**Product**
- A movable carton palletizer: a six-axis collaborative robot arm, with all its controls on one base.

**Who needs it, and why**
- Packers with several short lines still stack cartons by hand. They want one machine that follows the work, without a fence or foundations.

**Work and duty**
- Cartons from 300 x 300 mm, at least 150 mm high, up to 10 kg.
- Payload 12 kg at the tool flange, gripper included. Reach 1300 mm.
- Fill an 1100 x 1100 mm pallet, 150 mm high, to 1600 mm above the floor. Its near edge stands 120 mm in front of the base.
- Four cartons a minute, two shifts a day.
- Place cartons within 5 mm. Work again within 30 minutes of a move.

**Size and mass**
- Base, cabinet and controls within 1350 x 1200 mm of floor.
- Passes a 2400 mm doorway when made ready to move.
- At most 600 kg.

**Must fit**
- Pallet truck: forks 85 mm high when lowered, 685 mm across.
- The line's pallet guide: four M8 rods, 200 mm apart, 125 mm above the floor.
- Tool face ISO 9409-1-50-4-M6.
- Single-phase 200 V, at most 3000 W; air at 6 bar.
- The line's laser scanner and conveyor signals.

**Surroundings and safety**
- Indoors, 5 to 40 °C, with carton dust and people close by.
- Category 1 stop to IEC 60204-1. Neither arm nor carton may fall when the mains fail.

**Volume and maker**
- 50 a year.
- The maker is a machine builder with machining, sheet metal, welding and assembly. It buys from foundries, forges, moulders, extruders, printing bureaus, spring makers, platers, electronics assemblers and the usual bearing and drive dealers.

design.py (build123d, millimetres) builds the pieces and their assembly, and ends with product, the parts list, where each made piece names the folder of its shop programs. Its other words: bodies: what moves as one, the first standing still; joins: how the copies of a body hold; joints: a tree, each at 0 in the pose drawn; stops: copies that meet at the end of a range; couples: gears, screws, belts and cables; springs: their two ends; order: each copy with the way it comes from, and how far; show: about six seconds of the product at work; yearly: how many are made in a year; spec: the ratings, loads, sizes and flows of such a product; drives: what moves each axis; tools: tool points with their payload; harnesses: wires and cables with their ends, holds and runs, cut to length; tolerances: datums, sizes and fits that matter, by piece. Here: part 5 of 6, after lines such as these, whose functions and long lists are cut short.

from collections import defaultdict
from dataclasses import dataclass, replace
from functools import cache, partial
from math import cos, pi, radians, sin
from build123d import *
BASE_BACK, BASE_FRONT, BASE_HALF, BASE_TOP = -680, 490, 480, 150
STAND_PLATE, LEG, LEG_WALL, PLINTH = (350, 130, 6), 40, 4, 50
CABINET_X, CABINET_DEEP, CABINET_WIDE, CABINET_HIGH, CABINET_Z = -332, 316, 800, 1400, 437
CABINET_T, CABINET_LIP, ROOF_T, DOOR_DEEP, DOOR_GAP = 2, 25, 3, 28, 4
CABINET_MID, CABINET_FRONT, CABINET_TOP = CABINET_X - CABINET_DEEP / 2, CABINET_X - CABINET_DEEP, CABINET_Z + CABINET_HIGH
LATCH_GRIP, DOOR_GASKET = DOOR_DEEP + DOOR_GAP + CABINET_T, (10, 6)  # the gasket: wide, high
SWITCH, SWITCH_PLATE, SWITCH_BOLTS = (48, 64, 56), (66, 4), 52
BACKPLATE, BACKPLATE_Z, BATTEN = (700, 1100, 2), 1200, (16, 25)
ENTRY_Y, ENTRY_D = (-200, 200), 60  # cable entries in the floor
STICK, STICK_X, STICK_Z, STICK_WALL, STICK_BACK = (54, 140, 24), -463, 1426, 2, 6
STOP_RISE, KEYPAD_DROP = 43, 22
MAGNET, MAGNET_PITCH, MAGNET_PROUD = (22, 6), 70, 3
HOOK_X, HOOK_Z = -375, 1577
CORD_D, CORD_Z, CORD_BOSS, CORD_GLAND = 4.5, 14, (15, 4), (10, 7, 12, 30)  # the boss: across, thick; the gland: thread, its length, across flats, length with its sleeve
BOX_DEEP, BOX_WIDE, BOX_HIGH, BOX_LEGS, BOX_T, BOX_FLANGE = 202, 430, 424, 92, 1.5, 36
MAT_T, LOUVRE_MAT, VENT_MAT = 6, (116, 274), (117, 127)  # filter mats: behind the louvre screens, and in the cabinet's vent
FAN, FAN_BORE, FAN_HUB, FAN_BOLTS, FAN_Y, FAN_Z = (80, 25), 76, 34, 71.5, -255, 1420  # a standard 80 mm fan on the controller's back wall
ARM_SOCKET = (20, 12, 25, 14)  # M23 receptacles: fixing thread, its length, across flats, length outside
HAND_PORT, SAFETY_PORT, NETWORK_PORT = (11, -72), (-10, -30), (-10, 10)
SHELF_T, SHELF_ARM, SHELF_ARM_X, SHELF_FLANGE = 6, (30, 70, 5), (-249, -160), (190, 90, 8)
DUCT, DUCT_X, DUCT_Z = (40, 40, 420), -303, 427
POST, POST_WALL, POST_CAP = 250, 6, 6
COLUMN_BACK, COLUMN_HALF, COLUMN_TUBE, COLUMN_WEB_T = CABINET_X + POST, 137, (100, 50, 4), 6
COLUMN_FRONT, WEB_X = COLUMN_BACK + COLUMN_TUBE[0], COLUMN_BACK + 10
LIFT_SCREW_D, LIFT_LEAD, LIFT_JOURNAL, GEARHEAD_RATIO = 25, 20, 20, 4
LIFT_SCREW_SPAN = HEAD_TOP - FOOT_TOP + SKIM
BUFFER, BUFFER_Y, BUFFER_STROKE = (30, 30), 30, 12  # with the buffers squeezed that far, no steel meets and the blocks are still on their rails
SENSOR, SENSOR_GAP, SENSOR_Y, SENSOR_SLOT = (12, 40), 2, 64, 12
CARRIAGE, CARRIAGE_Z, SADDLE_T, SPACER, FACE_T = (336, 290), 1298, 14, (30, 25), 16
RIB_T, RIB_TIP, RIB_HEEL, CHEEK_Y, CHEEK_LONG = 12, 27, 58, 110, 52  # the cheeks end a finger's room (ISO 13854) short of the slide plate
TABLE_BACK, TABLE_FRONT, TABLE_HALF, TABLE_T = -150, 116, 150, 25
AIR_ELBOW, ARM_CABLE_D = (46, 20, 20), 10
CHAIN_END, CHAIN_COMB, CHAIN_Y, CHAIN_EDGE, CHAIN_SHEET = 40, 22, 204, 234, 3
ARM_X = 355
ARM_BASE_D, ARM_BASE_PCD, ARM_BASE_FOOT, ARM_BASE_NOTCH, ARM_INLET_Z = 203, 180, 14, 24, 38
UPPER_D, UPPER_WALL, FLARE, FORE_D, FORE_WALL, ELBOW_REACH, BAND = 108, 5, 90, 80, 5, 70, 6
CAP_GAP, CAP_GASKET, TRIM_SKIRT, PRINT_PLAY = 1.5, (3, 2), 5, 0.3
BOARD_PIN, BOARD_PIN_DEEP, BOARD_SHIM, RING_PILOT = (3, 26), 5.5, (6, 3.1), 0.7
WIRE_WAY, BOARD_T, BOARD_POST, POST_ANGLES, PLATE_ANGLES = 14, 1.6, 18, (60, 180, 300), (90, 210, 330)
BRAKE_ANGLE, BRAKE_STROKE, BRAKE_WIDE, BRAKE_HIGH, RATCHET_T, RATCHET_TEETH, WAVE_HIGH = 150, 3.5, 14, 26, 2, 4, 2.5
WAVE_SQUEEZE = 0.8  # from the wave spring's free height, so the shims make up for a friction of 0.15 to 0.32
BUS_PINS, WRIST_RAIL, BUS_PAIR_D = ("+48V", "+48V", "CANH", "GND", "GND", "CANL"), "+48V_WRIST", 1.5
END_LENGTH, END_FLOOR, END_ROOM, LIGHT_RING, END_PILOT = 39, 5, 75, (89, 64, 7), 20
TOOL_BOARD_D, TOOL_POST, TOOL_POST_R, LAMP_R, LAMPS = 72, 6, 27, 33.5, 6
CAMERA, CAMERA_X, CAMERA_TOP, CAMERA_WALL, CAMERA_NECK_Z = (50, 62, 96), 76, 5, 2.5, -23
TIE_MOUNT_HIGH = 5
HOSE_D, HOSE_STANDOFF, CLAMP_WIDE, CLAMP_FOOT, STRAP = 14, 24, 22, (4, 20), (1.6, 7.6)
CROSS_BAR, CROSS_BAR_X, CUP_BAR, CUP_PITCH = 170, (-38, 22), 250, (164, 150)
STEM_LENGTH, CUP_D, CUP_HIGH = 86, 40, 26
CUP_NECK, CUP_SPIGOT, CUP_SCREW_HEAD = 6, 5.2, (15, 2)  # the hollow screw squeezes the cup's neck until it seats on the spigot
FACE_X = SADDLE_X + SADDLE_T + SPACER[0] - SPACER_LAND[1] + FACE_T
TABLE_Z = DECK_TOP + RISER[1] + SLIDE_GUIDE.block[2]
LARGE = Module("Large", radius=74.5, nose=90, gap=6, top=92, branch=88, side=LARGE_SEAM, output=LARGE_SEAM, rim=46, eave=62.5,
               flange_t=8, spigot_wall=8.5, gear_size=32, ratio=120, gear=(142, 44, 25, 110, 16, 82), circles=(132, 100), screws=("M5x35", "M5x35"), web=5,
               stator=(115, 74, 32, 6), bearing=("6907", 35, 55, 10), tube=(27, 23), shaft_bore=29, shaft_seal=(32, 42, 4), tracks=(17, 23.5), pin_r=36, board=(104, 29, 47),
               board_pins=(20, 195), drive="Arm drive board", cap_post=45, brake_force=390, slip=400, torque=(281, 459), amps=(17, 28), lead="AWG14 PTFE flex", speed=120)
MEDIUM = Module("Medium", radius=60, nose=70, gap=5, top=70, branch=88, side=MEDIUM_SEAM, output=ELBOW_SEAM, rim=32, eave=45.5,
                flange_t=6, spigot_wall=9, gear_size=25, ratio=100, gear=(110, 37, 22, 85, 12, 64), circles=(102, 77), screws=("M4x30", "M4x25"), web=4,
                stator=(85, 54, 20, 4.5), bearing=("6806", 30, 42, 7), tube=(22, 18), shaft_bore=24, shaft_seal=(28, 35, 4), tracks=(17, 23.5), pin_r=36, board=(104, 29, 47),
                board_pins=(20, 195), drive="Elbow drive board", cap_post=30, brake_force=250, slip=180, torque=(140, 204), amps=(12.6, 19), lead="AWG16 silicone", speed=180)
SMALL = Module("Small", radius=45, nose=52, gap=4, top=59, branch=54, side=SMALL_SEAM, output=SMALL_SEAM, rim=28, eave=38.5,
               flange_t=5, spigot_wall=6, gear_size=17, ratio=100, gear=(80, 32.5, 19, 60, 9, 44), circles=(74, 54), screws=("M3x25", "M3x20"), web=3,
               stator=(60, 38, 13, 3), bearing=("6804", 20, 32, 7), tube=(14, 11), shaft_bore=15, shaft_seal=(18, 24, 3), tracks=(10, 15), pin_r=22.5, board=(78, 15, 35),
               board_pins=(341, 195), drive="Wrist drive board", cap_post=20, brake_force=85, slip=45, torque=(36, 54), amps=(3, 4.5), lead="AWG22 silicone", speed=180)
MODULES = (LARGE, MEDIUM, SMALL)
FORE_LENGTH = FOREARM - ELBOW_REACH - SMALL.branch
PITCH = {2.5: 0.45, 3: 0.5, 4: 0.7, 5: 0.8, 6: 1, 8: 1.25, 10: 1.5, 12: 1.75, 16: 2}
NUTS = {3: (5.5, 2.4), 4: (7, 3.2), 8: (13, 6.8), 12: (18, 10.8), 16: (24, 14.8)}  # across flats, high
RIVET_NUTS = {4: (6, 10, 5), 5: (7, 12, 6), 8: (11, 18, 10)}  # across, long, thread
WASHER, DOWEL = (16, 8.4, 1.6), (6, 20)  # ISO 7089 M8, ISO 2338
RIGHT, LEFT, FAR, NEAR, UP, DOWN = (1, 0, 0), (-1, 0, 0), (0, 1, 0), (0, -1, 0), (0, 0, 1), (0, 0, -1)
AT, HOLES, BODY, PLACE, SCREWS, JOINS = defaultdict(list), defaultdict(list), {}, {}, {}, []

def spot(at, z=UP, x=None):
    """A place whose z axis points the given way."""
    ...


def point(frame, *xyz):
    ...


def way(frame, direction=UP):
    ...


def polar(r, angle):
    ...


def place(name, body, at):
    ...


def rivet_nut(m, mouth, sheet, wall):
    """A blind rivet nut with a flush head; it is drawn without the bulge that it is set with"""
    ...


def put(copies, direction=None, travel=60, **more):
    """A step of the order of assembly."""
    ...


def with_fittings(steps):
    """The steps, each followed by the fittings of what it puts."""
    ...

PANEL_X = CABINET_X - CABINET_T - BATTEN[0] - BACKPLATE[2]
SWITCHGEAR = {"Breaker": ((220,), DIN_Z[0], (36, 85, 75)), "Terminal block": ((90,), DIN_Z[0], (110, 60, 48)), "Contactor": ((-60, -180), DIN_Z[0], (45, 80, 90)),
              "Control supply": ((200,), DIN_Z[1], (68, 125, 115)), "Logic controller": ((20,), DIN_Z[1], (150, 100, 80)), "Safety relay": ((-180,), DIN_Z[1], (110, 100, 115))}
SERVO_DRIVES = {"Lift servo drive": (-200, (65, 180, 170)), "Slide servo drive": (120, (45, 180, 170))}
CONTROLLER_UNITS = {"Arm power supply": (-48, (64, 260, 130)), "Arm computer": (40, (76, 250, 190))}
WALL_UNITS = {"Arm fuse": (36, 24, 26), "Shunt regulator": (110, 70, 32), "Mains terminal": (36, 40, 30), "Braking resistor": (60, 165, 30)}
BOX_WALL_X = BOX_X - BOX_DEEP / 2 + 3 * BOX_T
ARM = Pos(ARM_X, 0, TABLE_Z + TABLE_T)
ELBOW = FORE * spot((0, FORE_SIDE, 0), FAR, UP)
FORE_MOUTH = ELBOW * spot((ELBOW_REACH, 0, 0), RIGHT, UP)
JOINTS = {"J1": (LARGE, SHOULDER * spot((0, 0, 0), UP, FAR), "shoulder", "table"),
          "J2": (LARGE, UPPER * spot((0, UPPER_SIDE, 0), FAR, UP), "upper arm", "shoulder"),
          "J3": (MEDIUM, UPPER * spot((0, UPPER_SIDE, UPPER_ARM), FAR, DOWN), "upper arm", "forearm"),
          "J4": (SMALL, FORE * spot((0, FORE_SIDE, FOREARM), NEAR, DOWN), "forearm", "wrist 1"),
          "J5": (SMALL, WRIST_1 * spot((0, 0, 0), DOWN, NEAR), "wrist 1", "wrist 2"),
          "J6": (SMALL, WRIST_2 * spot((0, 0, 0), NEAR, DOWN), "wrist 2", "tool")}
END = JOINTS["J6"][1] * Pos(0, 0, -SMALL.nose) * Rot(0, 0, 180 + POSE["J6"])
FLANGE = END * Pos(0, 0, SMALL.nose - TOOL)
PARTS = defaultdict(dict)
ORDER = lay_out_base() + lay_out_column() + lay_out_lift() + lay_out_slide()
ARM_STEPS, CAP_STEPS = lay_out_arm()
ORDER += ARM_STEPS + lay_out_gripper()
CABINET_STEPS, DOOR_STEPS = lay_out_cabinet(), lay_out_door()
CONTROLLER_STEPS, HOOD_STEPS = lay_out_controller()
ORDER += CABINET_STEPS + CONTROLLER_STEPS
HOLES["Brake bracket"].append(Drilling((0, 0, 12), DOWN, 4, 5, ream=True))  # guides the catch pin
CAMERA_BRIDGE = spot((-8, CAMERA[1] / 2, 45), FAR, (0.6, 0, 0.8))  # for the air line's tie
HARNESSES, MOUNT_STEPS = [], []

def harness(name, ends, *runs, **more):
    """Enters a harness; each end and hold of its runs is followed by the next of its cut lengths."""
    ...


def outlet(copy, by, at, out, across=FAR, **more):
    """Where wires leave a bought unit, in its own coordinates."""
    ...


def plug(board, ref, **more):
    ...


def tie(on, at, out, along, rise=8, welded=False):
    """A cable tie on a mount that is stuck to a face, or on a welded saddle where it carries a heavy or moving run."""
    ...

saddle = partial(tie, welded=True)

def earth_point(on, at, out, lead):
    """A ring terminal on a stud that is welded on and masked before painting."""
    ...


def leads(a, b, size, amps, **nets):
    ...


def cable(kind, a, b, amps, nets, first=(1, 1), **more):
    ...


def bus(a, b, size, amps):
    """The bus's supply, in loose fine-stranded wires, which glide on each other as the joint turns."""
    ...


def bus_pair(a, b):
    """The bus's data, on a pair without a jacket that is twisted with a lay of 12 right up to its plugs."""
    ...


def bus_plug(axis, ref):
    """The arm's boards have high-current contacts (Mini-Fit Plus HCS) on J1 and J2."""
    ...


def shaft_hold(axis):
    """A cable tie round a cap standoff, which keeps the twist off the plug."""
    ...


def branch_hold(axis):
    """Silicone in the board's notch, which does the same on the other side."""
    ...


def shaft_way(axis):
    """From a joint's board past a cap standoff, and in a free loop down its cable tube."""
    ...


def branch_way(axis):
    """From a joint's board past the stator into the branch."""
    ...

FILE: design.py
def wire_arm():
    """The leads in each joint, the bus from board to board, and the leads in the end module."""
    for axis, (j, at, _, _) in JOINTS.items():
        own, small, x = PARTS[axis], j is SMALL, j.board[0] / 2 - 5
        winding = outlet(own["stator"], "lead", (j.stator[0] / 2 - 3.5, -2, j.stator[2] + j.stator[3]), (0.6, 0, 0.8), pitch=2.5)
        harness(f"{axis} motor", {"stator": winding, "board": plug(own["board"], "J3", fitted_in_place=j is LARGE)},
                ["stator", point(at, x, -3, j.board_z), point(at, x - 4, -0.12 * j.board[0], j.board_z + (19 if small else 28)), "board"], after=f"@{axis} solenoid",
                wires=leads("stator", "board", j.lead, j.amps[0], U="red", V="white", W="black"))
        # the solenoid is screwed to its shoulder and ends at any angle, so its leads have a spare loop
        coil, spare = outlet(own["Brake solenoid"], "lead", (0, 6.5, 6), FAR, UP, pitch=1.6), point(PLACE[own["Brake solenoid"]], 12, 13, 11)
        harness(f"{axis} brake", {"coil": coil, "board": plug(own["board"], "J4")}, {"via": ["coil", spare, "board"], "cover": "twisted"}, after=f"@{axis} solenoid",
                wires=leads("coil", "board", "AWG26 silicone", 0.2, **{"+48V": "red", "BRAKE": "blue"}))

    def link(a, b, refs, via, holds, size, amps):
        wires = bus("out", "in", size, amps)
        wires = [[f"{WRIST_RAIL}>{net}" if (net, refs[0]) == ("+48V", "J5") else net, *rest] for net, *rest in wires]
        harness(f"Link {a} to {b}", {"out": bus_plug(a, refs[0]), "in": bus_plug(b, refs[1])}, ["out", *via, "in"], holds=holds, wires=wires, cables=[bus_pair("out", "in")], after=f"@{b} module")

    through_elbow = [point(ELBOW, 8, 0, 25), point(ELBOW, 50, 0, 0), point(FORE_MOUTH, 0, 0, FORE_LENGTH / 2)]
    harness("Base lead", {"out": outlet("Arm inlet-1", "lead", (0, 0, -ARM_SOCKET[1]), DOWN, RIGHT, pitch=2.5), "in": bus_plug("J1", "J2")},
            ["out", point(ARM, -15, 0, ARM_INLET_Z + 8), *shaft_way("J1")[::-1], "in"], holds=shaft_hold("J1"), wires=bus("out", "in", "AWG16", ARM_AMPS), cables=[bus_pair("out", "in")], after="@J1 module")
    link("J1", "J2", ("J1", "J2"), branch_way("J1") + shaft_way("J2")[::-1], branch_hold("J1") | shaft_hold("J2"), "AWG16", ARM_AMPS)
    link("J2", "J3", ("J1", "J1"), branch_way("J2") + branch_way("J3")[::-1], branch_hold("J2") | branch_hold("J3"), "AWG16", 19)
    link("J3", "J4", ("J5", "J1"), shaft_way("J3") + through_elbow + branch_way("J4")[::-1], shaft_hold("J3") | branch_hold("J4"), "AWG22", 6)
    link("J4", "J5", ("J2", "J1"), shaft_way("J4") + branch_way("J5")[::-1], shaft_hold("J4") | branch_hold("J5"), "AWG22", 4)
    link("J5", "J6", ("J2", "J1"), shaft_way("J5") + branch_way("J6")[::-1], shaft_hold("J5") | branch_hold("J6"), "AWG22", 2)
    late = {"after": "@end module"}
    holds = {"J6 post": shaft_hold("J6")["J6 post"] | late, "wall": {"by": "glue", "on": "End module-1", "at": point(END, 0, END_ROOM / 2 - 2, -15), "along": way(END, LEFT)}}
    harness("Link J6 to tool", {"out": bus_plug("J6", "J2") | late, "in": plug("Tool board-1", "J1", **THREADED)},
            ["out", *shaft_way("J6"), point(END, 12, 18, -11), "wall", point(END, -14, 16, -10), "in"], holds=holds, wires=bus("out", "in", "AWG22", 0.5), cables=[bus_pair("out", "in")], after="Guide button-1")
    neck = CAMERA_NECK_Z
    for name, ref, unit, via, nets in (
            ("Camera lead", "J2", outlet("Camera-1", "lead", (-5, 0, 48), UP, pitch=1.2, after="Camera-1"), [point(END, 58, 0, neck), point(END, 38, 0, neck), point(END, 27, 0, -10)],
             {"+5V": "red", "CAM_TX": "white", "CAM_RX": "green", "GND": "black"}),
            ("Button lead", "J3", outlet("Guide button-1", "solder", (0, 0, -7), DOWN, RIGHT, pitch=2.5), [point(END, 1, -21, -10)], {"BUTTON": "white", "GND": "black"}),
            ("Socket lead", "J4", outlet("Tool socket-1", "lead", (0, 0, -7), DOWN, RIGHT, pitch=1.5), [point(END, -14, -19, -10)], TOOL_NETS)):
        harness(name, {"unit": unit, "board": plug("Tool board-1", ref, **THREADED)}, ["unit", *via, "board"],
                wires=leads("unit", "board", "AWG28 silicone", 0.4, **nets), after="Guide button-1")


def wire_gripper():
    """The ejector's cable, its air line along the arm, and the hoses to the cups."""
    ejector, hub = "Vacuum ejector-1", -CROSS_BAR_X[0]
    harness("Ejector cable", {"socket": outlet("Tool socket-1", "M8 4", (0, 0, 3), UP, RIGHT, exit=DOWN), "valve": outlet(ejector, "lead", (-10, 0, 10), LEFT, pitch=1.5)},
            ["socket", point(FLANGE, -60, -50, -5), point(FLANGE, -78, -20, -30), "valve"], cables=[cable("4x0.14 cable", "socket", "valve", 0.1, TOOL_NETS)])
    for k in range(1, 5):
        port = outlet(f"Cup stem-{k}", "fitting", (16, 0, 9 - STEM_LENGTH), RIGHT)
        out = -Vector(way(PLACE[ejector].inverse(), port["out"]))
        harness(f"Cup hose {k}", {"hub": outlet(ejector, "fitting", Vector(hub, 0, 31) + out * 11, out, UP), "cup": port}, ["hub", "cup"],
                cables=[{"kind": "black PU hose 4x2.5", "d": 4, "from": "hub", "to": "cup"}])
    clamps = [(f"{name} hose clamp-{k}", d) for name, d in (("Upper arm", UPPER_D), ("Forearm", FORE_D)) for k in (1, 2)]
    holds = {f"c{k}": {"by": copy, "at": point(PLACE[copy], d / 2 + HOSE_STANDOFF, 0, 0), "along": way(PLACE[copy])} for k, (copy, d) in enumerate(clamps, 1)}
    bridge = PLACE["Camera housing-1"] * CAMERA_BRIDGE
    holds["camera"] = {"tie": "Camera housing-1", "at": point(bridge, 0, 0, TIE_MOUNT_HIGH + 3), "along": way(bridge, RIGHT)}
    # the loops hang free; with J5 and J6 both near their ends, the hose winds round the wrist
    harness("Arm air line", {"plate": outlet("Air elbow-1", "fitting", (0, 0, AIR_ELBOW[2]), (0, 0.4, 0.9), RIGHT), "valve": outlet(ejector, "fitting", (48, 0, 18), RIGHT)},
            {"via": ["plate", (494, 150, 1418), (440, 400, 1425), (385, 530, 1500), (360, 420, 1590), (395, 170, 1610), (440, 65, 1640), "c1", "c2", (468, 25, 2130), (510, -40, 2215), (585, -85, 2130), "c3", "c4"], "cover": "conduit 10"},
            ["c4", (770, -150, 1722), (935, -90, 1757), (1010, -90, 1690), (960, -100, 1585), "camera", (890, -80, 1490), (895, -115, 1452), "valve"],
            holds=holds, cables=[{"kind": "black PU hose 6x4", "d": 6, "from": "plate", "to": "valve"}])


def terminal(name, side, by="ferrule", shift=0, deep=20, copy=1):
    """A row of terminals on top (1) or under (-1) a unit in the cabinet."""
    wide, high, _ = {**SWITCHGEAR, **SERVO_DRIVES}[name][-1]
    return outlet(f"{name}-{copy}", by, (shift, side * high / 2, deep), (0, side, 0), RIGHT, pitch=7 if wide > 100 else 5)


def wall_terminal(name, side, pitch=7):
    return outlet(f"{name}-1", "ferrule", (0, side * WALL_UNITS[name][1] / 2, 14), (0, side, 0), RIGHT, pitch=pitch)


def port(name, x, y):
    """A network socket on the front of a unit in the cabinet."""
    return outlet(f"{name}-1", "RJ45", (x, y, {**SWITCHGEAR, **SERVO_DRIVES}[name][-1][2]), UP, RIGHT, keyed="a coloured boot")


def socket(name, by, x, y):
    """A socket on top of a unit in the controller."""
    return outlet(f"{name}-1", by, (x, y, CONTROLLER_UNITS[name][1][2]), UP, RIGHT)


def floor_port(by, at, proud=BOX_T):
    """A socket of the computer, under the controller."""
    return outlet("Arm computer-1", by, (*at, -proud), DOWN)


def wire_axes():
    """The cables of lift, slide and arm; those that ride with the carriage run in two energy chains on the far side, one beside the lift and one beside the slide."""
    def chain_end(k):
        at = PLACE[f"Chain end-{k}"]
        return {"tie": f"Chain end-{k}", "at": point(at, -CHAIN_END - CHAIN_COMB / 2, 0, 2), "along": way(at, RIGHT)}

    def servo(name, motor, power, signal, out, across):
        return {"power": terminal(name, -1, "pluggable 5.08 6", deep=145), "signal": terminal(name, -1, "Micro-Fit 2x2", deep=115),
                "motor": outlet(motor, "mould", power, out, across), "encoder": outlet(motor, "mould", signal, out, across)}

    def stubs(first, last):
        return [["power", first], ["signal", first], [last, "motor"], [last, "encoder"]]

    encoder = cable("4x0.14 screened robot cable", "signal", "encoder", 0.2, ("+5V", "0V", "DATA+", "DATA-"))
    near, far, under = *ENTRY_Y, CABINET_Z - PLINTH - 45
    holds = {f"t{k}": saddle("Column tube-1", (-32, -COLUMN_HALF, z), NEAR, UP, 6) for k, z in enumerate((880, 1280, 1670))}
    holds |= {"low": {"at": [CABINET_MID + 8, near - 12, 680], "along": DOWN}, "high": {"at": [-75, -45, 1900], "along": [0.2, 0.35, 0.9]}}
    harness("Lift motor cables", servo("Lift servo drive", "Lift motor-1", (-49, -12, 52), (-49, 12, 92), DOWN, FAR), *stubs("low", "high"),
            {"via": ["low", (CABINET_MID + 8, near - 12, CABINET_Z), (-390, -190, under), (DUCT_X + 8, -160, DUCT_Z), (DUCT_X + 8, -160, 560), (-250, -155, 640), (-70, -150, 770), "t0", "t1", "t2",
                     (-38, -152, 1735), (-55, -135, 1790), "high"], "cover": "ties"},
            holds=holds, cables=[cable("6x0.75 screened cable", "power", "motor", 4.6, MOTOR_NETS), encoder])

    arm_cable = cable("4x2.5 + 2x0.25 twisted pair, screened robot cable", "controller", "arm", ARM_AMPS / 2, BUS_PINS, d=ARM_CABLE_D)
    for core in arm_cable["cores"]:
        core[3] += " 0.25 mm2" * ("CAN" in core[0])
    ends = {**{label: outlet(copy, "M23 6", (0, 0, ARM_SOCKET[3]), UP, across, exit=FAR) for label, copy, across in (("controller", "Arm socket-1", RIGHT), ("arm", "Arm inlet-1", FAR))},
            "limits": outlet("Panel socket-1", "M12 5", (0, 0, 13), UP, RIGHT), "inputs": terminal("Lift servo drive", -1, "pluggable 3.81 4", deep=70),
            **servo("Slide servo drive", "Slide motor-1", (0, 31, -34), (0, 31, -63), FAR, RIGHT),
            "air": outlet("Filter regulator-1", "fitting", (26.5, -38, 0), RIGHT), "elbow": outlet("Air elbow-1", "fitting", (0, AIR_ELBOW[1] / 2, 12), FAR, RIGHT)}
    holds = {"low": {"at": [CABINET_MID + 8, far - 30, 660], "along": DOWN}, "high": {"at": [155, 45, 1440], "along": [0, -0.7, -0.7]},
             "side": saddle("Post-1", (-105, -POST / 2, 900), NEAR, UP, 3), "join": saddle("Post-1", (-220, POST / 2, 1000), FAR, DOWN, 6),
             "foot": saddle("Column tube-2", (-58, COLUMN_HALF, 810), FAR, UP, 10), "lift fixed": chain_end(1), "lift moving": chain_end(2), "slide fixed": chain_end(3), "slide moving": chain_end(4),
             "face": saddle("Carriage plate-1", (FACE_X, CHEEK_Y + 23, CARRIAGE_Z + 120), RIGHT, UP, 6), "edge": tie("Slide plate-1", (ARM_X + 60, TABLE_HALF, TABLE_Z + TABLE_T / 2), FAR, RIGHT, 3),
             "plate": tie("Slide plate-1", (ARM_X + TABLE_BACK + 14, TABLE_HALF - 12, TABLE_Z + TABLE_T), UP, FAR, 4)}
    harness("Carriage cables", ends, *stubs("low", "high"), {"via": ["low", (CABINET_MID + 8, far - 12, CABINET_Z), (-380, 215, under), (-200, 200, 470), (-70, 160, 680), "foot"], "cover": "ties"},
            ["controller", (-212, 85, 1185), (-220, 145, 1130), "join"],
            ["air", (-105, -150, 620), "side", (-95, -135, 1130), (-95, 0, 1165), (-150, 140, 1140), "join"], {"via": ["join", (-215, 142, 790), (-140, 147, 715), "foot", "lift fixed"], "cover": "ties"},
            ["limits", (-185, 85, 1450), (-215, 145, 1140), "join"], ["inputs", (-430, -170, 770), (-470, 110, 745), "low"],
            {"via": ["lift fixed", "lift moving"], "chain": True}, {"via": ["lift moving", (125, 195, 1265), (150, 160, 1345), "face", (145, 105, 1480), "high"], "cover": "braid"},
            {"via": ["lift moving", (135, CHAIN_Y, 1225), "slide fixed"], "cover": "braid"}, {"via": ["slide fixed", "slide moving"], "chain": True},
            ["slide moving", "plate", "arm"],
            ["slide moving", (235, 200, 1365), (290, 175, 1385), "edge", (480, 170, 1360), "elbow"], holds=holds,
            cables=[arm_cable, cable("6x0.5 screened robot cable", "power", "motor", 0.9, MOTOR_NETS), encoder,
                    cable("4x0.25 cable", "limits", "inputs", 0.01, LIMIT_NETS),
                    {"kind": "black PU hose 6x4", "d": 6, "from": "air", "to": "elbow"}])
    harness("Air supply", {"inlet": outlet("Filter regulator-1", "fitting", (-26.5, -38, 0), LEFT), "plant": {"by": "open", "at": [-300, -BASE_HALF - 120, 5], "out": FAR}},
            ["inlet", (-255, -175, 480), (-260, -300, BASE_TOP + 60), (-290, -BASE_HALF - 10, BASE_TOP + 15), "plant"], cables=[{"kind": "blue PU hose 8x5", "d": 8, "from": "plant", "to": "inlet"}])


def wire_limits():
    """The limit switches' leads, which are tied to the column's web before the covers go on."""
    ends = {name: outlet(f"Limit switch-{k}", "lead", (0, 0, -SENSOR[1]), DOWN, RIGHT, pitch=1.5) for k, name in enumerate(("low", "high"), 1)}
    ends["socket"] = outlet("Panel socket-1", "solder", (0, 0, -12), DOWN, RIGHT, pitch=2.5)
    below, above = ({f"z{z}": saddle("Column web-1", (WEB_X + COLUMN_WEB_T, SENSOR_Y, z), RIGHT, UP, 2.5) for z in levels} for levels in ((300, 580, 860, 1140, 1400), (1580,)))
    harness("Limit switch leads", ends, ["low", *below, "socket"], ["high", *reversed(above), "socket"], holds=below | above, after="@head",
            cables=[cable("2x0.25 cable", "low", "socket", 0.01, LIMIT_NETS[:2]), cable("2x0.25 cable", "high", "socket", 0.01, LIMIT_NETS[2:], (1, 3))])


def wire_cabinet():
    """A trunk up the backplate with a branch between each two rows of units, and the cables to the controller."""
    ends, holds, runs, used = {}, {}, [], defaultdict(int)
    rows = {f"{name} {label}": terminal(name, side) for name in (*SWITCHGEAR, *SERVO_DRIVES) for label, side in (("top", 1), ("foot", -1))}
    rows |= {"Second contactor top": terminal("Contactor", 1, copy=2), "Second contactor foot": terminal("Contactor", -1, copy=2)}
    rows |= {f"{name} inputs": terminal(name, 1, deep=50) for name in SERVO_DRIVES}
    branches = {1140: {265: ["Control supply foot"], 170: ["Slide servo drive top", "Slide servo drive inputs"], -125: ["Safety relay foot", "Lift servo drive top", "Lift servo drive inputs"]},
                1440: {265: ["Breaker foot", "Control supply top"], 150: ["Terminal block foot"], 65: ["Logic controller top"], -15: ["Contactor foot"], -125: ["Safety relay top", "Second contactor foot"]},
                1690: {265: ["Breaker top"], 150: ["Terminal block top"], -15: ["Contactor top"], -125: ["Second contactor top"]}}
    forks = dict(zip(branches, (1200, 1380, 1630)))
    for z in sorted((700, 820, 950, 1100, 1290, 1550, *forks.values())):
        holds[f"z{z}"] = tie("Backplate-1", (PANEL_X, 325, z), LEFT, UP, 11 if z < 1500 else 7)
    runs.append({"via": list(holds), "cover": "ties"})
    for z, stations in branches.items():
        for y, units in stations.items():
            holds[f"z{z} y{y}"] = tie("Backplate-1", (PANEL_X, y, z), LEFT, NEAR, 10 if y > 0 else 7)
            for label in units:
                ends[label] = rows[label]
                runs.append([f"z{z} y{y}", label])
        runs.append({"via": [f"z{forks[z]}", (PANEL_X - 18, 308, z + 0.3 * (forks[z] - z)), *[f"z{z} y{y}" for y in stations]], "cover": "ties"})

    def pins(a, b, count=1):
        """The next free terminals at both ends."""
        for name in (a, b):
            used[name] += count
        return [used[name] - count + 1 for name in (a, b)]

    def wires(a, b, size, amps, *nets):
        colours = {"L": "brown", "N": "blue", "P": "green-yellow", "+": "red", "0": "black"}
        return [[net, *[f"{name}.{k}" for name, k in zip((a, b), pins(a, b))], f"{size} mm2 {colours.get(net[0], 'violet')}", amps * (net != "PE")] for net in nets]

    stud = place("Earth stud", "frame", spot((PANEL_X, 270, 730), LEFT, NEAR))
    rivet_nut(5, PLACE[stud], "Backplate-1", BACKPLATE[2])
    MOUNT_STEPS.append(put(stud, LEFT, 20))
    gland = PLACE["Mains gland-2"]
    ends |= {"earth": outlet(stud, "ring M5", (0, 0, 4), FAR, UP), "mains": wall_terminal("Mains terminal", 1),
             "strip": {"by": "strip", "at": point(gland, 0, 0, -110), "along": UP}, "box": earth_point("Controller tray-1", (BOX_WALL_X, -333, 1300), RIGHT, UP),
             "supply": socket("Arm power supply", "ferrule", 10, -85) | {"pitch": 10}, "computer": floor_port("pluggable 3.81 8", SAFETY_PORT),
             "shell": earth_point("Cabinet shell-1", (CABINET_X - CABINET_T, 375, 850), LEFT, UP), "logic": port("Logic controller", -55, -20), "network": floor_port("RJ45", NETWORK_PORT)}
    ends |= {f"switch {label}": outlet("Main switch-1", "ferrule", (0, side * SWITCH[1] / 2, -40), (0, side, 0), RIGHT, pitch=12) for label, side in (("top", 1), ("foot", -1))}
    ends |= {"reset": outlet("Reset button-1", "ferrule", (0, 0, -36), DOWN, RIGHT, pitch=7)}
    ends |= {label: outlet(f"Panel socket-{k}", "solder", (0, 0, -12), DOWN, RIGHT, pitch=2.5) for k, label in enumerate(("scanner", "conveyor"), 2)}
    runs += [["z1550", "switch top"], ["z1290", "switch foot"], ["z1100", "reset"], ["z820", "scanner"], ["z700", "conveyor"]]
    holds |= {"riser": saddle("Post-1", (DUCT_X + 8, -POST / 2, 930), NEAR, UP), "shelf": saddle("Shelf arm-2", (SHELF_ARM_X[1], -215, 1105), LEFT, UP),
              "gland": {"by": "Mains gland-2", "at": point(gland, 0, 0, 5), "along": UP}}
    runs += [["z820", "earth"], ["z950", "shell"], ["z1140 y170", (-490, 100, 1200), "logic"], ["shelf", "network"],
             ["z950", "mains"],
             {"via": ["z700", (-420, 200, 600), (-480, -100, 560), (CABINET_MID - 5, ENTRY_Y[0] + 12, CABINET_Z), (-400, -165, CABINET_Z - PLINTH - 45), (DUCT_X - 6, -146, DUCT_Z), (DUCT_X - 6, -146, 800),
                      "riser", "shelf"], "cover": "ties"},
             ["shelf", (-198, -275, 1165), "gland", "strip"], ["strip", (-225, -310, 1420), "supply"], ["strip", (-250, -350, 1415), "box"], ["shelf", "computer"]]
    top, foot, low, relay, outputs = "Terminal block top", "Terminal block foot", "Control supply foot", "Safety relay top", "Safety relay foot"
    first, second = ([f"{name} {label}" for label in ("top", "foot")] for name in ("Contactor", "Second contactor"))
    loom = [*wires("mains", "switch foot", 4, 13, "L", "N"), *wires("mains", top, 4, 0, "PE"), *wires("switch top", "Breaker top", 4, 13, "L0", "N0"),
            *wires("Breaker foot", foot, 4, 13, "L1", "N1"), *wires(foot, first[1], 2.5, 12, "L1", "N1"), *wires(low, first[0], 0.75, 0.8, "+24V"),
            *wires(first[0], second[0], 2.5, 12, "L2", "N2"), *wires(second[1], top, 2.5, 12, "L3", "N3"),
            *wires(first[0], second[0], 0.75, 0.1, "MIRROR"), *wires(first[1], second[1], 0.75, 0.8, "+24V K1"),
            *wires(foot, "Control supply top", 2.5, 1, "L1", "N1", "PE"), *wires(foot, "earth", 2.5, 0, "PE"), *wires(foot, "shell", 2.5, 0, "PE"),
            *wires(low, "Logic controller top", 0.75, 0.6, "+24V", "0V"), *wires(low, relay, 0.75, 3.8, "+24V", "0V"), *wires(relay, "Logic controller top", 0.5, 0.01, "HALT2"),
            *wires(relay, first[1], 0.75, 0.3, "TEST", "COIL1", "0V"), *wires(relay, second[1], 0.75, 0.3, "FEEDBACK", "COIL2", "0V"), *wires(outputs, "reset", 0.5, 0.01, "RESET+", "RESET")]
    for k, (name, amps) in enumerate(zip(SERVO_DRIVES, (5, 1)), 1):
        loom += wires(foot, f"{name} top", 2.5, amps, "L3", "N3", "PE") + wires(low, f"{name} top", 0.75, 0.3, "+24V", "0V")
        loom += wires(second[0], f"{name} top", 0.75, 0.4, "+24V BRAKE") + wires(outputs, f"{name} inputs", 0.5, 0.02, f"STO{k}A", f"STO{k}B")
    # behind the controller's gland the earth core is the longest, and goes to a stud of its own
    loom += wires("strip", "supply", 2.5, 6, "L3", "N3") + wires("strip", "box", 2.5, 0, "PE")
    harness("Cabinet loom", ends, *runs, holds=holds, wires=loom, cables=[
        cable("5x0.5 cable", "Logic controller top", "conveyor", 0.2, ("+24V", "CARTON", "0V", "RUN", "PALLET"), pins("Logic controller top", "conveyor", 5)),
        cable("3x2.5 cable", top, "strip", 6, ("L3", "N3", "PE"), (used[top] + 1, 1)), cable("5x0.5 cable", relay, "scanner", 0.3, ("+24V", "OSSD1", "0V", "OSSD2", "WARNING"), pins(relay, "scanner", 5)),
        cable("8x0.5 cable", outputs, "computer", 2.6, ("+24V", "0V", *STOP_NETS, "HALT1+", "HALT1-"), pins(outputs, "computer", 8)), {"kind": "Cat6", "d": 5.5, "from": "logic", "to": "network"}])
    harness("Resistor leads", {"resistor": wall_terminal("Braking resistor", -1) | {"by": "lead"}, "drive": terminal("Lift servo drive", -1)}, {"via": ["resistor", "drive"], "cover": "twisted"},
            wires=leads("resistor", "drive", "AWG16 silicone 600 V", 2, BUS="red", CHOPPER="white"))
    for name, a, b in (("Lift network", port("Logic controller", 55, -20), port("Lift servo drive", -8, 60)), ("Slide network", port("Lift servo drive", -8, 20), port("Slide servo drive", -6, 60))):
        harness(name, {"a": a, "b": b}, ["a", (-590, (a["at"][1] + b["at"][1]) / 2, (a["at"][2] + b["at"][2]) / 2), "b"], cables=[{"kind": "Cat6", "d": 5.5, "from": "a", "to": "b"}])


def wire_mains():
    ends = {"terminal": wall_terminal("Mains terminal", -1) | {"fitted_in_place": True}, "plant": {"by": "open", "at": [CABINET_MID, BASE_HALF + 150, 5], "out": NEAR}}
    harness("Mains cord", ends, ["terminal", (-362, 225, 600), "gland", (-450, 335, BASE_TOP + 70), (CABINET_MID, BASE_HALF + 10, BASE_TOP + 15), "plant"],
            holds={"gland": {"by": "Mains gland-1", "at": point(PLACE["Mains gland-1"], 0, 0, 5), "along": DOWN}}, cables=[cable("3x2.5 cable", "plant", "terminal", 12, ("L", "N", "PE"))])


def wire_earth():
    """Straps from the cabinet to its door and to the column, and from the arm's supply to the controller's case."""
    side, door = CABINET_WIDE / 2 - CABINET_T, CABINET_FRONT - DOOR_GAP - DOOR_DEEP + CABINET_T
    for name, a, via, b, more in (
            ("door", earth_point("Cabinet shell-1", (CABINET_FRONT + 45, side, 900), NEAR, DOWN), [(CABINET_FRONT + 15, 345, 770)], earth_point("Cabinet door-1", (door, 348, 884), RIGHT, DOWN), {"after": "@door"}),
            ("column", earth_point("Cabinet shell-1", (CABINET_X, 175, 670), RIGHT, DOWN), [(CABINET_X + 30, 155, 610)], earth_point("Post-1", (CABINET_X + 50, POST / 2, 670), FAR, DOWN), {}),
            ("controller", socket("Arm power supply", "spade 6.3", -15, -115), [], earth_point("Controller tray-1", (BOX_WALL_X, -320, 1480), RIGHT, DOWN), {})):
        harness(f"Earth strap {name}", {"a": a, "b": b}, ["a", *via, "b"], wires=[["PE", "a.1", "b.1", "2.5 mm2 green-yellow flex"]], **more)

def wire_controller():
    ends = {"supply": socket("Arm power supply", "ferrule", 0, 105) | {"pitch": 10}, "computer": socket("Arm computer", "Micro-Fit 2x3", -15, 110),
            "fuse": wall_terminal("Arm fuse", -1, 10), "shunt": wall_terminal("Shunt regulator", -1, 10), "arm": outlet("Arm socket-1", "lead", (0, 0, -ARM_SOCKET[1]), DOWN, RIGHT, pitch=3.7)}
    feed = [[net, a, b, f"6 mm2 {colour} flex", ARM_AMPS] for net, a, b, colour in (("+48V IN", "supply.1", "fuse.1", "red"), ("+48V", "fuse.2", "shunt.3", "red"), ("GND", "supply.2", "shunt.6", "black"))]
    feed += [[net, f"shunt.{k}", f"arm.{k}", f"2.5 mm2 {'black' if net == 'GND' else 'red'} flex", ARM_AMPS / 2] for k, net in enumerate(BUS_PINS, 1) if "CAN" not in net]
    harness("Arm supply", ends, ["supply", "wall"], ["fuse", "wall"], ["shunt", "wall"], ["computer", (-215, -50, 1465), "wall"], {"via": ["arm", (-225, -25, 1380), "wall"], "cover": "ties"},
            holds={"wall": saddle("Controller tray-1", (BOX_WALL_X, -130, 1425), RIGHT, FAR, 7)}, wires=feed, cables=[bus_pair("computer", "arm")])
    harness("Display lead", {"display": outlet("Controller display-1", "lead", (0, 5, -10), DOWN, RIGHT, pitch=2), "computer": socket("Arm computer", "JST XH 4", 20, -118)}, ["display", "computer"],
            wires=leads("display", "computer", "AWG26", 0.1, **{"+5V": "red", "SDA": "white", "SCL": "green", "0V": "black"}))
    harness("Fan lead", {"fan": outlet("Controller fan-1", "lead", (0, FAN[0] / 2, FAN[1] - 3), (0, 0.6, 0.8), RIGHT, pitch=1.5), "computer": socket("Arm computer", "JST XH 2", -25, -85)},
            {"via": ["fan", "computer"], "cover": "twisted"}, wires=leads("fan", "computer", "AWG26", 0.1, **{"+24V": "red", "0V": "black"}))
    case, side = PLACE["Hand control case-1"], -CABINET_WIDE / 2
    coil = [(HOOK_X + 3 + x, side - 12 - k / 4, HOOK_Z - 88 - k // 16 * 4 + z) for k in range(1, 48) for x, z in [polar(55 + k // 16 * 4, 90 - 22.5 * k)]]
    harness("Hand control cord", {"button": outlet("Stop button body-1", "solder", (-8, 0, -11), LEFT, FAR, pitch=2), "keys": outlet("Hand control keypad-1", "lead", (0, 0, 0), DOWN, RIGHT, pitch=1.5),
                                  "strip": {"by": "strip", "at": point(case, 0, STICK[1] / 2 - 10, CORD_Z), "along": DOWN}, "computer": floor_port("M12 8", HAND_PORT, 12) | {"fitted_in_place": True}},
            ["button", point(case, -15, STOP_RISE + 9, 12), "strip"], ["keys", point(case, 0, 10, 12), point(case, 16, STOP_RISE, 11), "strip"], ["strip", "gland", (STICK_X + 20, side - 13, 1562), "hook"],
            {"via": ["hook", *coil, (HOOK_X, side - 25, HOOK_Z - 31), (HOOK_X + 35, side - 25, HOOK_Z - 45), (-325, side - 10, 1480),
                     (-310, side - 10, 1310), (-225, side - 12, 1190), (-195, side - 10, 1120), (-172, -365, 1100), "shelf"], "dressed": True},
            {"via": ["shelf", (-175, -272, 1120), (-172, -260, 1148), "computer"], "dressed": True},
            holds={"gland": {"by": "Cord gland-1", "at": point(PLACE["Cord gland-1"], 0, 0, 8), "along": UP}, "shelf": saddle("Shelf arm-2", (SHELF_ARM_X[1], -325, 1100), LEFT, FAR, 2.5),
                   "hook": {"by": "tape", "on": "Cord hook-1", "at": point(PLACE["Cord hook-1"], 0, -37.7, 10.3), "along": RIGHT}},  # the cord only hangs on the hook
            wires=[[net, f"strip.{k}", f"button.{k}" if k < 5 else f"keys.{k - 4}", f"0.14 mm2 {colour}", 0.1] for k, (net, colour) in enumerate(zip(HAND_NETS, CORE_COLOURS), 1)],
            cables=[cable("6x0.14 cable", "strip", "computer", 0.1, HAND_NETS)])


TOOL_NETS = {"+24V": "brown", "VALVE": "white", "GND": "blue", "VACUUM": "black"}
THREADED = {"fitted_in_place": True, "keyed": "a coloured band on plug and socket"}
MOTOR_NETS = ("U", "V", "W", "PE", "BRAKE+", "BRAKE-")
HIGH_CURRENT, ARM_AMPS = {"amps": 11}, 22
LIMIT_NETS = ("LOW+", "LOW-", "HIGH+", "HIGH-")
STOP_NETS = ("STOP1+", "STOP1-", "STOP2+", "STOP2-")
HAND_NETS = (*STOP_NETS, "KEYS", "0V")
CORE_COLOURS = ("brown", "blue", "black", "white", "grey", "red", "pink", "violet")
for wire in (wire_arm, wire_gripper, wire_axes, wire_limits, wire_cabinet, wire_mains, wire_earth, wire_controller):
    wire()
ORDER = with_fittings(ORDER + MOUNT_STEPS + CAP_STEPS + HOOD_STEPS + DOOR_STEPS)
for entry in HARNESSES:
    entry.setdefault("after", MOUNT_STEPS[-1]["put"][0])


# ---------------------------------------------------------------- what is made, and what is bought
STEEL, SHEET, STAINLESS, ALUMINIUM, CASTING = "mild steel S235", "steel DC01", "stainless steel 304", "aluminium 6061-T6", "aluminium A356"
CREAM, WHITE, GREY, LIGHT_GREY, BLACK = "#e6e2c4 paint", "#d5d6dc paint", "#8e909b paint", "#adacaf paint", "#1b2125 paint"
GRAPHITE, SILVER = "#4a4c58 paint", "#b6bac8 paint"


def each_size(*names):
    return [f"{j.name} {name}" for j in MODULES for name in names]


MADE = [(STEEL, CREAM, ["Base side", "Base end", "Base cross member", "Base runner", "Fork plate", "Foot pad", "Rear pad", "Front pad", "Guide pad"]),
        (STEEL, LIGHT_GREY, ["Floor angle", "Stand plate", "Stand leg", "Stand apron", "Plinth rail", "Plinth end", "Cabinet batten", "Cabinet brace"]),
        (STEEL, WHITE, ["Column foot", "Post", "Post cap", "Column tube", "Column web", "Column cap", "Column gusset", "Rail seat", "Cover block", "Head plate",
                        "Motor stand wall", "Shelf", "Shelf arm", "Shelf flange", "Lift chain guide", "Limit switch bracket"]),
        (STEEL, GREY, ["Saddle plate", "Carriage spacer", "Carriage plate", "Cantilever deck", "Cantilever rib", "Cantilever cheek", "Rail riser",
                       "Carriage side cover", "Lift chain bracket", "Slide chain tray", "Slide chain plate"]),
        (SHEET, LIGHT_GREY, ["Cabinet shell", "Cabinet roof", "Cabinet floor", "Cabinet sill", "Cabinet door", "Door ledge", "Vent frame", "Vent grille"]),
        (SHEET, BLACK, ["Controller end", "Controller hood", "Controller tray", "Controller front", "Controller back cover", "Louvre screen"]),
        ("galvanised steel DX51D", "zinc steel", ["Backplate"]),
        (STAINLESS, "polished stainless steel", ["Column side cover", "Column front cover", "Cover strip", "Motor stand cover", "Slide side skirt", "Slide end skirt", "Controller handle"]),
        (ALUMINIUM, "aluminium", ["Motor stand top", "Lift nut bracket", "Slide motor mount", "Slide nut bracket", "Slide plate", "End module", "Tool flange", "Brake bracket",
                                  "Gripper plate", "Gripper cross bar", "Gripper cup bar", *each_size("output flange", "cable tube", "bearing plate")]),
        (ALUMINIUM, GRAPHITE, ["Forearm"]),
        (CASTING, GRAPHITE, ["Upper arm", *each_size("housing")]),
        (CASTING, SILVER, ["Arm base", "Elbow"]),
        ("alloy steel 42CrMo4", "steel", ["Brake catch pin", *each_size("motor shaft", "brake collar")]),
        ("phosphor bronze", "bronze", each_size("brake friction disc")),
        ("wear steel 450 HB", "blackened steel", each_size("brake ratchet")),
        ("spring steel", "steel", ["Brake spring"]),
        ("rubber NBR", "black rubber", each_size("output seal")),
        ("PA12", "#41434e plastic", each_size("cap")),
        ("PA12", "#b9bac4 plastic", each_size("trim ring")),
        ("PA12", "#dcdde6 plastic", ["Camera housing", "Camera cover", "Upper arm hose clamp", "Forearm hose clamp"]),
        ("PA12", "black plastic", ["Hand control case", "Hand control back"]),
        ("acrylic", "#3050f0 plastic", ["Light ring"]),
        ("FR4", "green plastic", ["Arm drive board", "Elbow drive board", "Wrist drive board", "Tool board"])]


def thread(male, d, z0, z1, pitch=None):
    return {"male": male, "d": d, "pitch": pitch or PITCH[d], "from": [0, 0, z0], "to": [0, 0, z1]}


def bought(text, material, finish, grams, threads=()):
    """The pieces of one bought unit: grams gives each its mass."""
    return {name: {"bought": text, "material": material, "finish": finish, "grams": mass,
                   "threads": [*threads, *[{"male": False, "d": h.tap, "pitch": h.pitch, "from": list(h.at), "to": list(Vector(h.at) + Vector(h.along) * h.tap_depth)} for h in HOLES[name] if h.tap]]}
            for name, mass in grams.items()}


def standoff(name, length, stud=5):
    return bought(f"hex standoff M3 x {length}, male-female", "brass", "brass", {name: round(0.2 * length, 1)}, [thread(True, 3, 0, -stud), thread(False, 3, length, max(length - 7, 0.8))])


def joint_units(j, series, gear, motor, watts, bearing):
    n = j.name
    return {**bought(f"strain wave gear size {j.gear_size}, {j.ratio}:1, {series} hollow hat type, {j.torque[0]} N m mean and {j.torque[1]} peak, with crossed roller bearing", "steel", "steel",
                     {f"{n} {name}": round(share * gear) for name, share in (("flexspline", 0.1), ("crossed roller outer ring", 0.33), ("crossed roller inner ring", 0.31),
                                                                              ("circular spline", 0.15), ("wave generator", 0.11))}),
            **bought(f"frameless servo motor {j.stator[0]} x {j.stator[2]}, 48 V {watts} W", "steel", "copper", {f"{n} stator": round(0.72 * motor)}),
            **bought(f"frameless servo motor {j.stator[0]} x {j.stator[2]}, 48 V {watts} W", "steel", "blackened steel", {f"{n} rotor": round(0.28 * motor)}),
            **bought("sealed deep groove ball bearing {}-2RS, {} x {} x {}".format(*j.bearing), "steel", "steel", {f"{n} bearing inner ring": bearing // 4, f"{n} bearing outer ring": 3 * bearing // 4}),
            **bought("radial shaft seal G {} x {} x {}, NBR".format(*j.shaft_seal), "rubber NBR", "black rubber", {f"{n} shaft seal": j.shaft_seal[0] // 10}),
            **bought("nested wave spring {} x {}, {} N at {} mm, {:.0f} N/mm".format(*j.wave_spring, j.brake_force, WAVE_HIGH, j.brake_force / WAVE_SQUEEZE), "spring steel", "blackened steel",
                     {f"{n} brake wave spring": j.bearing[1] // 10 + 1}),
            **bought("shim ring {} x {}, chosen for a slip at {} N m".format(*j.wave_spring, j.slip), "steel", "steel", {f"{n} brake shim": 1.3}),
            **bought("shim ring {} x {:.0f}, chosen for the air gap".format(*j.ring_shim), "steel", "steel", {f"{n} encoder shim": round(0.016 * j.ring_bore, 1)}),
            **bought("self-adhesive EPDM foam tape {} x {}".format(*CAP_GASKET), "foam", "black rubber", {f"{n} cap gasket": 0.4}),
            **bought(f"incremental magnetic encoder ring {j.motor_ring[0]:g} x {j.motor_ring[1]:g} H7", "steel", "black plastic", {f"{n} motor encoder ring": 8}),
            **bought(f"absolute magnetic encoder ring {2 * j.tracks[0] + 4:g} x {j.ring_bore} H7", "steel", "black plastic", {f"{n} output encoder ring": 8}),
            **standoff(f"{n} cap standoff", j.cap_post)}


SOLENOID = "tubular pull solenoid 13 x 15, 72 ohms, 48 V for 0.1 s to pull in and 2 W to hold, for the pin brake"
BOUGHT = {
    **joint_units(LARGE, "high-torque", 3100, 1500, 800, 75), **joint_units(MEDIUM, "high-torque", 1440, 580, 600, 27), **joint_units(SMALL, "standard", 630, 220, 150, 18),
    **bought(SOLENOID, "steel", "zinc steel", {"Brake solenoid": 13}, [thread(True, 8, 0, -4, 1)]),
    **bought(SOLENOID, "steel", "steel", {"Brake plunger": 2}),
    **bought("incremental encoder read head, 3.3 V", "plastic", "black plastic", {"Motor encoder head": 0.1}),
    **bought("absolute encoder read head, 19 bit SSI, 3.3 V", "plastic", "black plastic", {"Output encoder head": 0.1}),
    **standoff("Board standoff", BOARD_POST), **standoff("Tool board standoff", TOOL_POST, 4),
    **bought("shim ring DIN 988 3 x 6, chosen for the air gap", "steel", "steel", {"Board shim": 0.05}),
    **bought("seam band 136, EPDM", "rubber EPDM", "black rubber", {"Shoulder seam band": 8}),
    **bought("seam band 100, EPDM", "rubber EPDM", "black rubber", {"Elbow seam band": 6}),
    **bought("cable tie 7.6 x 450", "PA6", "#dcdde6 plastic", {"Upper arm clamp strap": 5}),
    **bought("cable tie 7.6 x 370", "PA6", "#dcdde6 plastic", {"Forearm clamp strap": 4}),
    **bought("seam band 80, EPDM", "rubber EPDM", "black rubber", {"Forearm seam band": 5}),
    **bought("receptacle M23 with 6 pins, 28 A, fixing thread M20 x 1.5, with leads", "brass", "chrome", {"Arm inlet": 55}, [thread(True, ARM_SOCKET[0], 0, -ARM_SOCKET[1], 1.5)]),
    **bought("receptacle M23 with 6 sockets, 28 A, fixing thread M20 x 1.5, with leads", "brass", "chrome", {"Arm socket": 55}, [thread(True, ARM_SOCKET[0], 0, -ARM_SOCKET[1], 1.5)]),
    **bought("panel nut M20 x 1.5", "brass", "chrome", {"Arm socket nut": 10}, [thread(False, ARM_SOCKET[0], 0, 4, 1.5)]),
    **bought("cable gland M10 x 1 with bend sleeve, for 3 to 5", "PA6", "black plastic", {"Cord gland": 3}, [thread(True, CORD_GLAND[0], 0, -CORD_GLAND[1], 1)]),
    **bought("gland nut M10 x 1", "brass", "chrome", {"Cord gland nut": 1}, [thread(False, CORD_GLAND[0], 0, CORD_GLAND[1] - CORD_BOSS[1], 1)]),
    **bought("panel socket M8, 4 pins", "brass", "black plastic", {"Tool socket": 5}, [thread(True, 8, 0, -7, 1)]),
    **bought("sealed push button 8 mm, 24 V", "brass", "dark grey plastic", {"Guide button": 4}, [thread(True, 8, 0, -7, 1)]),
    **bought("smart camera 5 megapixels with image processor, serial port, lens and ring light, 5 V 2 W", "aluminium", "black plastic", {"Camera": 70}),
    **bought("sprung cup stem M10 with side port, 10 mm stroke", "brass", "chrome", {"Cup stem": 75}, [thread(True, 10, 0, 12), thread(False, 5, -STEM_LENGTH - CUP_SPIGOT, 10 - STEM_LENGTH - CUP_SPIGOT)]),
    **bought("hollow cup screw M5 x 8, head 15", "brass", "chrome", {"Cup screw": 4}, [thread(True, 5, 0, -8)]),
    **bought("bellows suction cup 40 mm", "silicone", "#e4e4ee rubber", {"Suction cup": 8}),
    **bought("vacuum ejector with normally open valve, filter and vacuum switch, 24 V 1 W, -85 kPa", "plastic", "dark grey plastic", {"Vacuum ejector": 110}),
    **bought("profile rail size 25 with two blocks", "steel", "steel", {"Lift rail": 4950, "Lift rail block": 510}),
    **bought("profile rail size 20 with two blocks", "steel", "steel", {"Slide rail": 790, "Slide rail block": 300}),
    **bought("ball screw 25 x 20 with flanged nut, ends machined", "steel", "steel", {"Lift ball screw": 5900, "Lift ball nut": 750}),
    **bought("ball screw 12 x 5 with flanged nut, ends machined", "steel", "steel", {"Slide ball screw": 250, "Slide ball nut": 140}),
    **bought("fixed support unit FK20, paired angular contact bearings", "steel", "blackened steel", {"Lift upper bearing housing": 950, "Lift upper bearing ring": 230}),
    **bought("support unit FF20, ball bearing", "steel", "blackened steel", {"Lift lower bearing housing": 440, "Lift lower bearing ring": 35}),
    **bought("fixed support unit BK10, paired angular contact bearings", "steel", "blackened steel", {"Slide fixed bearing housing": 340, "Slide fixed bearing ring": 35}),
    **bought("support unit BF10, ball bearing", "steel", "blackened steel", {"Slide end bearing housing": 290, "Slide end bearing ring": 6}),
    **bought("bearing lock nut M20 x 1", "steel", "blackened steel", {"Lift lock nut": 45}, [thread(False, 20, 0, 11, 1)]),
    **bought("bearing lock nut M10 x 1", "steel", "blackened steel", {"Slide lock nut": 8}, [thread(False, 10, 0, 6, 1)]),
    **bought("disc coupling 56, clamping hubs 17 and 19, 25 N m", "aluminium", "aluminium", {"Lift coupling": 330}),
    **bought("disc coupling 24, clamping hubs 8 and 8, 1.5 N m", "aluminium", "aluminium", {"Slide coupling": 24}),
    **bought(f"planetary gearbox 80, {GEARHEAD_RATIO}:1", "aluminium", "aluminium", {"Gearhead case": 1300, "Gearhead output": 550, "Gearhead input": 250}),
    **bought("AC servo motor 200 V 750 W, 2.39 N m, 3000 rpm, with absolute encoder and holding brake 2.5 N m", "aluminium", "black paint", {"Lift motor": 3000, "Lift motor rotor": 800}),
    **bought("AC servo motor 200 V 100 W, 0.32 N m, 3000 rpm, with absolute encoder and holding brake 0.32 N m", "aluminium", "black paint", {"Slide motor": 560, "Slide motor rotor": 100}),
    **bought("polyurethane buffer {} x {} with M8 stud, 90 Shore A, 600 N/mm over {} mm".format(*BUFFER, BUFFER_STROKE), "rubber", "black rubber", {"Lift buffer": 40}, [thread(True, 8, 0, -12)]),
    **bought("energy chain 25 x 38, R 75, with end brackets", "PA6", "black plastic",
             {"Lift energy chain fixed half": 485, "Lift energy chain moving half": 205, "Slide energy chain fixed half": 105, "Slide energy chain moving half": 185, "Chain end": 35}),
    **bought("inductive proximity switch M12, 4 mm, two wires, normally closed, 24 V", "brass", "chrome", {"Limit switch": 30}, [thread(True, SENSOR[0], 0, -SENSOR[1], 1)]),
    **bought("thin nut M12 x 1", "brass", "chrome", {"Limit switch nut": 4}, [thread(False, SENSOR[0], 0, 4, 1)]),
    **bought("panel socket M12, 5 pins", "brass", "chrome", {"Panel socket": 20}, [thread(True, 16, 0, -12, 1.5)]),
    **bought("panel nut M16 x 1.5", "brass", "chrome", {"Panel socket nut": 5}, [thread(False, 16, 0, 4, 1.5)]),
    **bought("ribbed tube plug 50 x 40", "HDPE", "#adacaf plastic", {"Tube plug": 8}),
    **bought("urethane buffer washer 30 x 16 x 5", "rubber", "black rubber", {"Slide buffer": 3}),
    **bought("levelling foot 70, M16", "steel", "zinc steel", {"Levelling foot": 460}, [thread(True, 16, -55, 45)]),
    **bought("eye bolt M12", "steel", "chrome", {"Lifting eye": 140}, [thread(True, 12, 0, -20)]),
    **bought("cabinet hinge 56 x 42", "zinc", "chrome", {"Hinge frame leaf": 38, "Hinge door leaf": 27}),
    **bought("quarter-turn latch with key-locked wing knob", "zinc", "chrome", {"Door latch": 45}, [thread(True, 22, 0, -18, 1.5)]),
    **bought("quarter-turn latch with key-locked wing knob", "zinc", "chrome", {"Door latch knob": 50, "Door latch cam": 20}),
    **bought("self-adhesive soft polyurethane foam strip {} x {}, 5 kPa at 30%".format(*DOOR_GASKET), "foam", "black rubber", {"Door gasket": 26}),
    **bought("cable gland M20 x 1.5, for 6 to 12", "PA6", "black plastic", {"Mains gland": 12}, [thread(True, 20, 0, -10, 1.5)]),
    **bought("gland nut M20 x 1.5", "PA6", "black plastic", {"Mains gland nut": 2}, [thread(False, 20, 0, 6, 1.5)]),
    **bought("fuse holder with blade fuse 58 V 25 A, screw terminals for 6 mm2", "plastic", "black plastic", {"Arm fuse": 25}),
    **bought("shunt regulator 52 V with braking resistor, 100 W steady, 800 W peak, with through terminals for 30 A", "aluminium", "aluminium", {"Shunt regulator": 320}),
    **bought("panel nut M22 x 1.5", "steel", "zinc steel", {"Door latch nut": 10}, [thread(False, 22, 0, 4, 1.5)]),
    **bought("panel nut M16 x 1", "plastic", "black plastic", {"Stop button nut": 1}, [thread(False, 16, 0, 4, 1)]),
    **bought("snap-in grommet 60 with slit foam plug", "rubber EPDM", "black rubber", {"Cabinet grommet": 8}),
    **bought("open-pored filter foam {} x {} x {}, 45 ppi, with self-adhesive edge".format(*LOUVRE_MAT, MAT_T), "foam", "black rubber", {"Louvre filter mat": 6}),
    **bought("open-pored filter foam {} x {} x {}, 45 ppi, with self-adhesive edge".format(*VENT_MAT, MAT_T), "foam", "black rubber", {"Vent filter mat": 3}),
    **bought("top-hat rail 35 x 7.5 x 600", "steel", "zinc steel", {"DIN rail": 210}),
    **bought("circuit breaker, 2 poles, 250 V 16 A", "plastic", "light grey plastic", {"Breaker": 240}),
    **bought("distribution terminal block, 5 poles, 30 clamps, 32 A", "plastic", "grey plastic", {"Terminal block": 220}),
    **bought("inlet terminal block, 3 poles, 32 A, finger safe", "plastic", "grey plastic", {"Mains terminal": 45}),
    **bought("safety contactor, 3 poles, 18 A, with mirror contact, coil 24 V with suppressor", "plastic", "dark grey plastic", {"Contactor": 480}),
    **{name: entry for piece, colour, grams in (("Main switch", "grey", 130), ("Main switch plate", "yellow", 20), ("Main switch handle", "#c0281e", 25)) for name, entry in
       bought("main switch-disconnector, 2 poles, 250 V 25 A, with padlock handle and terminal covers", "plastic", f"{colour} plastic", {piece: grams}).items()},
    **bought("push button 22 mm, one make contact, 24 V", "plastic", "#2050c0 plastic", {"Reset button": 25}, [thread(True, 22, 0, -14, 1)]),
    **bought("panel nut M22 x 1", "plastic", "black plastic", {"Reset button nut": 2}, [thread(False, 22, 0, 4, 1)]),
    **bought("power supply 200 V to 24 V 240 W, with four outputs fused electronically at 6 A", "aluminium", "aluminium", {"Control supply": 1000}),
    **bought("logic and motion controller with EtherCAT, 24 V 8 W", "plastic", "black plastic", {"Logic controller": 650}),
    **bought("configurable safety relay, 24 V: two-channel inputs with test pulses for stop and scanner, reset, contactor feedback, six safe outputs with off-delay, two signal outputs",
             "plastic", "yellow plastic", {"Safety relay": 450}),
    **bought("servo drive 200 V 750 W with safe torque off, limit inputs, brake output and braking chopper", "plastic", "black plastic", {"Lift servo drive": 1700}),
    **bought("aluminium-clad braking resistor 50 ohms 200 W, with leads and thermal fuse", "aluminium", "aluminium", {"Braking resistor": 520}),
    **bought("servo drive 200 V 100 W with safe torque off and brake output", "plastic", "black plastic", {"Slide servo drive": 1200}),
    **bought("power supply 200 V to 48 V 2000 W with fan and screw terminals", "aluminium", "aluminium", {"Arm power supply": 2600}),
    **bought("industrial computer with CAN and I/O card, two LAN, two USB and HDMI, 24 V 60 W", "aluminium", "dark grey paint", {"Arm computer": 3200}),
    **bought("axial fan {0} x {0} x {1} with finger guard, 24 V 2 W, 70 m3/h, 55 Pa".format(*FAN), "plastic", "black plastic", {"Controller fan": 65, "Controller fan rotor": 25}),
    **bought("status display 5 V", "plastic", "#3c4a22 plastic", {"Controller display": 45}),
    **bought("emergency stop button 16 mm, two break contacts", "plastic", "#e8a020 plastic", {"Stop button body": 18}, [thread(True, 16, 0, -10, 1)]),
    **bought("emergency stop button 16 mm, two break contacts", "plastic", "#c0281e plastic", {"Stop button": 7}),
    **bought("membrane keypad, five keys on a resistor ladder", "plastic", "#1c2440 plastic", {"Hand control keypad": 4}),
    **bought("self-adhesive hook", "plastic", "white plastic", {"Cord hook": 25}),
    **bought("slotted wiring duct 40 x 40 with lid", "PVC", "#8088a4 plastic", {"Slotted duct": 110, "Duct lid": 45}),
    **bought("air filter regulator G1/4 with gauge and bracket", "aluminium", "aluminium", {"Filter regulator": 480}),
    **bought("elbow manifold with two push-in fittings 6 mm", "aluminium", "aluminium", {"Air elbow": 24}),
    **bought("self-adhesive cable tie mount 19 x 19", "PA6", "white plastic", {"Tie mount": 0.8}),
    **bought("earth stud M5", "brass", "brass", {"Earth stud": 8}, [thread(True, 5, 0, -12)]),
    **bought("weld stud M5 on a boss, with nuts and toothed washer, for earth", STEEL, "zinc steel", {"Earth weld stud": 14}),
    **bought("weld-on cable tie saddle 19 x 19", STEEL, "zinc steel", {"Tie saddle": 5}),
    **{name: entry for m, (_, length, threaded) in RIVET_NUTS.items() for name, entry in
       bought(f"blind rivet nut M{m}, flush head, knurled", "steel", "zinc steel", {f"Rivet nut M{m}": m * m / 12}, [thread(False, m, threaded - length, -length)]).items()},
    **bought("rubber-coated pot magnet 22 x 6, M4, 38 N pull, 13 N shear", "steel", "black rubber", {"Hand control magnet": 9}, [thread(False, 4, MAGNET[1], 1)]),
    "Washer M8": {"bought": "ISO7089 M8"},
    "Dowel pin": {"bought": "ISO2338 {}x{}".format(*DOWEL)},
    "Board pin": {"bought": "ISO2338 {}x{}".format(*BOARD_PIN)},
    "Threaded insert": {"bought": "INSERT M3x4"},
    "Flange pin": {"bought": "ISO2338 6x16"},
    **{name: {"bought": size} for name, size in SCREWS.items()},
    **{f"Nut M{m}": {"bought": f"ISO4032 M{m}"} for m in NUTS if f"Nut M{m}" in AT}}
for name in (*each_size("brake wave spring"), "Upper arm clamp strap", "Forearm clamp strap"):
    BOUGHT[name]["flexible"] = True
BOUGHT["Lift ball screw"]["threads"] = [thread(True, LIFT_JOURNAL, LIFT_SCREW_SPAN + 22, LIFT_SCREW_SPAN + 38, 1)]
BOUGHT["Slide ball screw"]["threads"] = [thread(True, 10, 0, -9, 1)]
PIECES = {name: {"folder": name.lower().replace(" ", "_"), "material": material, "finish": finish} for material, finish, names in MADE for name in names} | BOUGHT
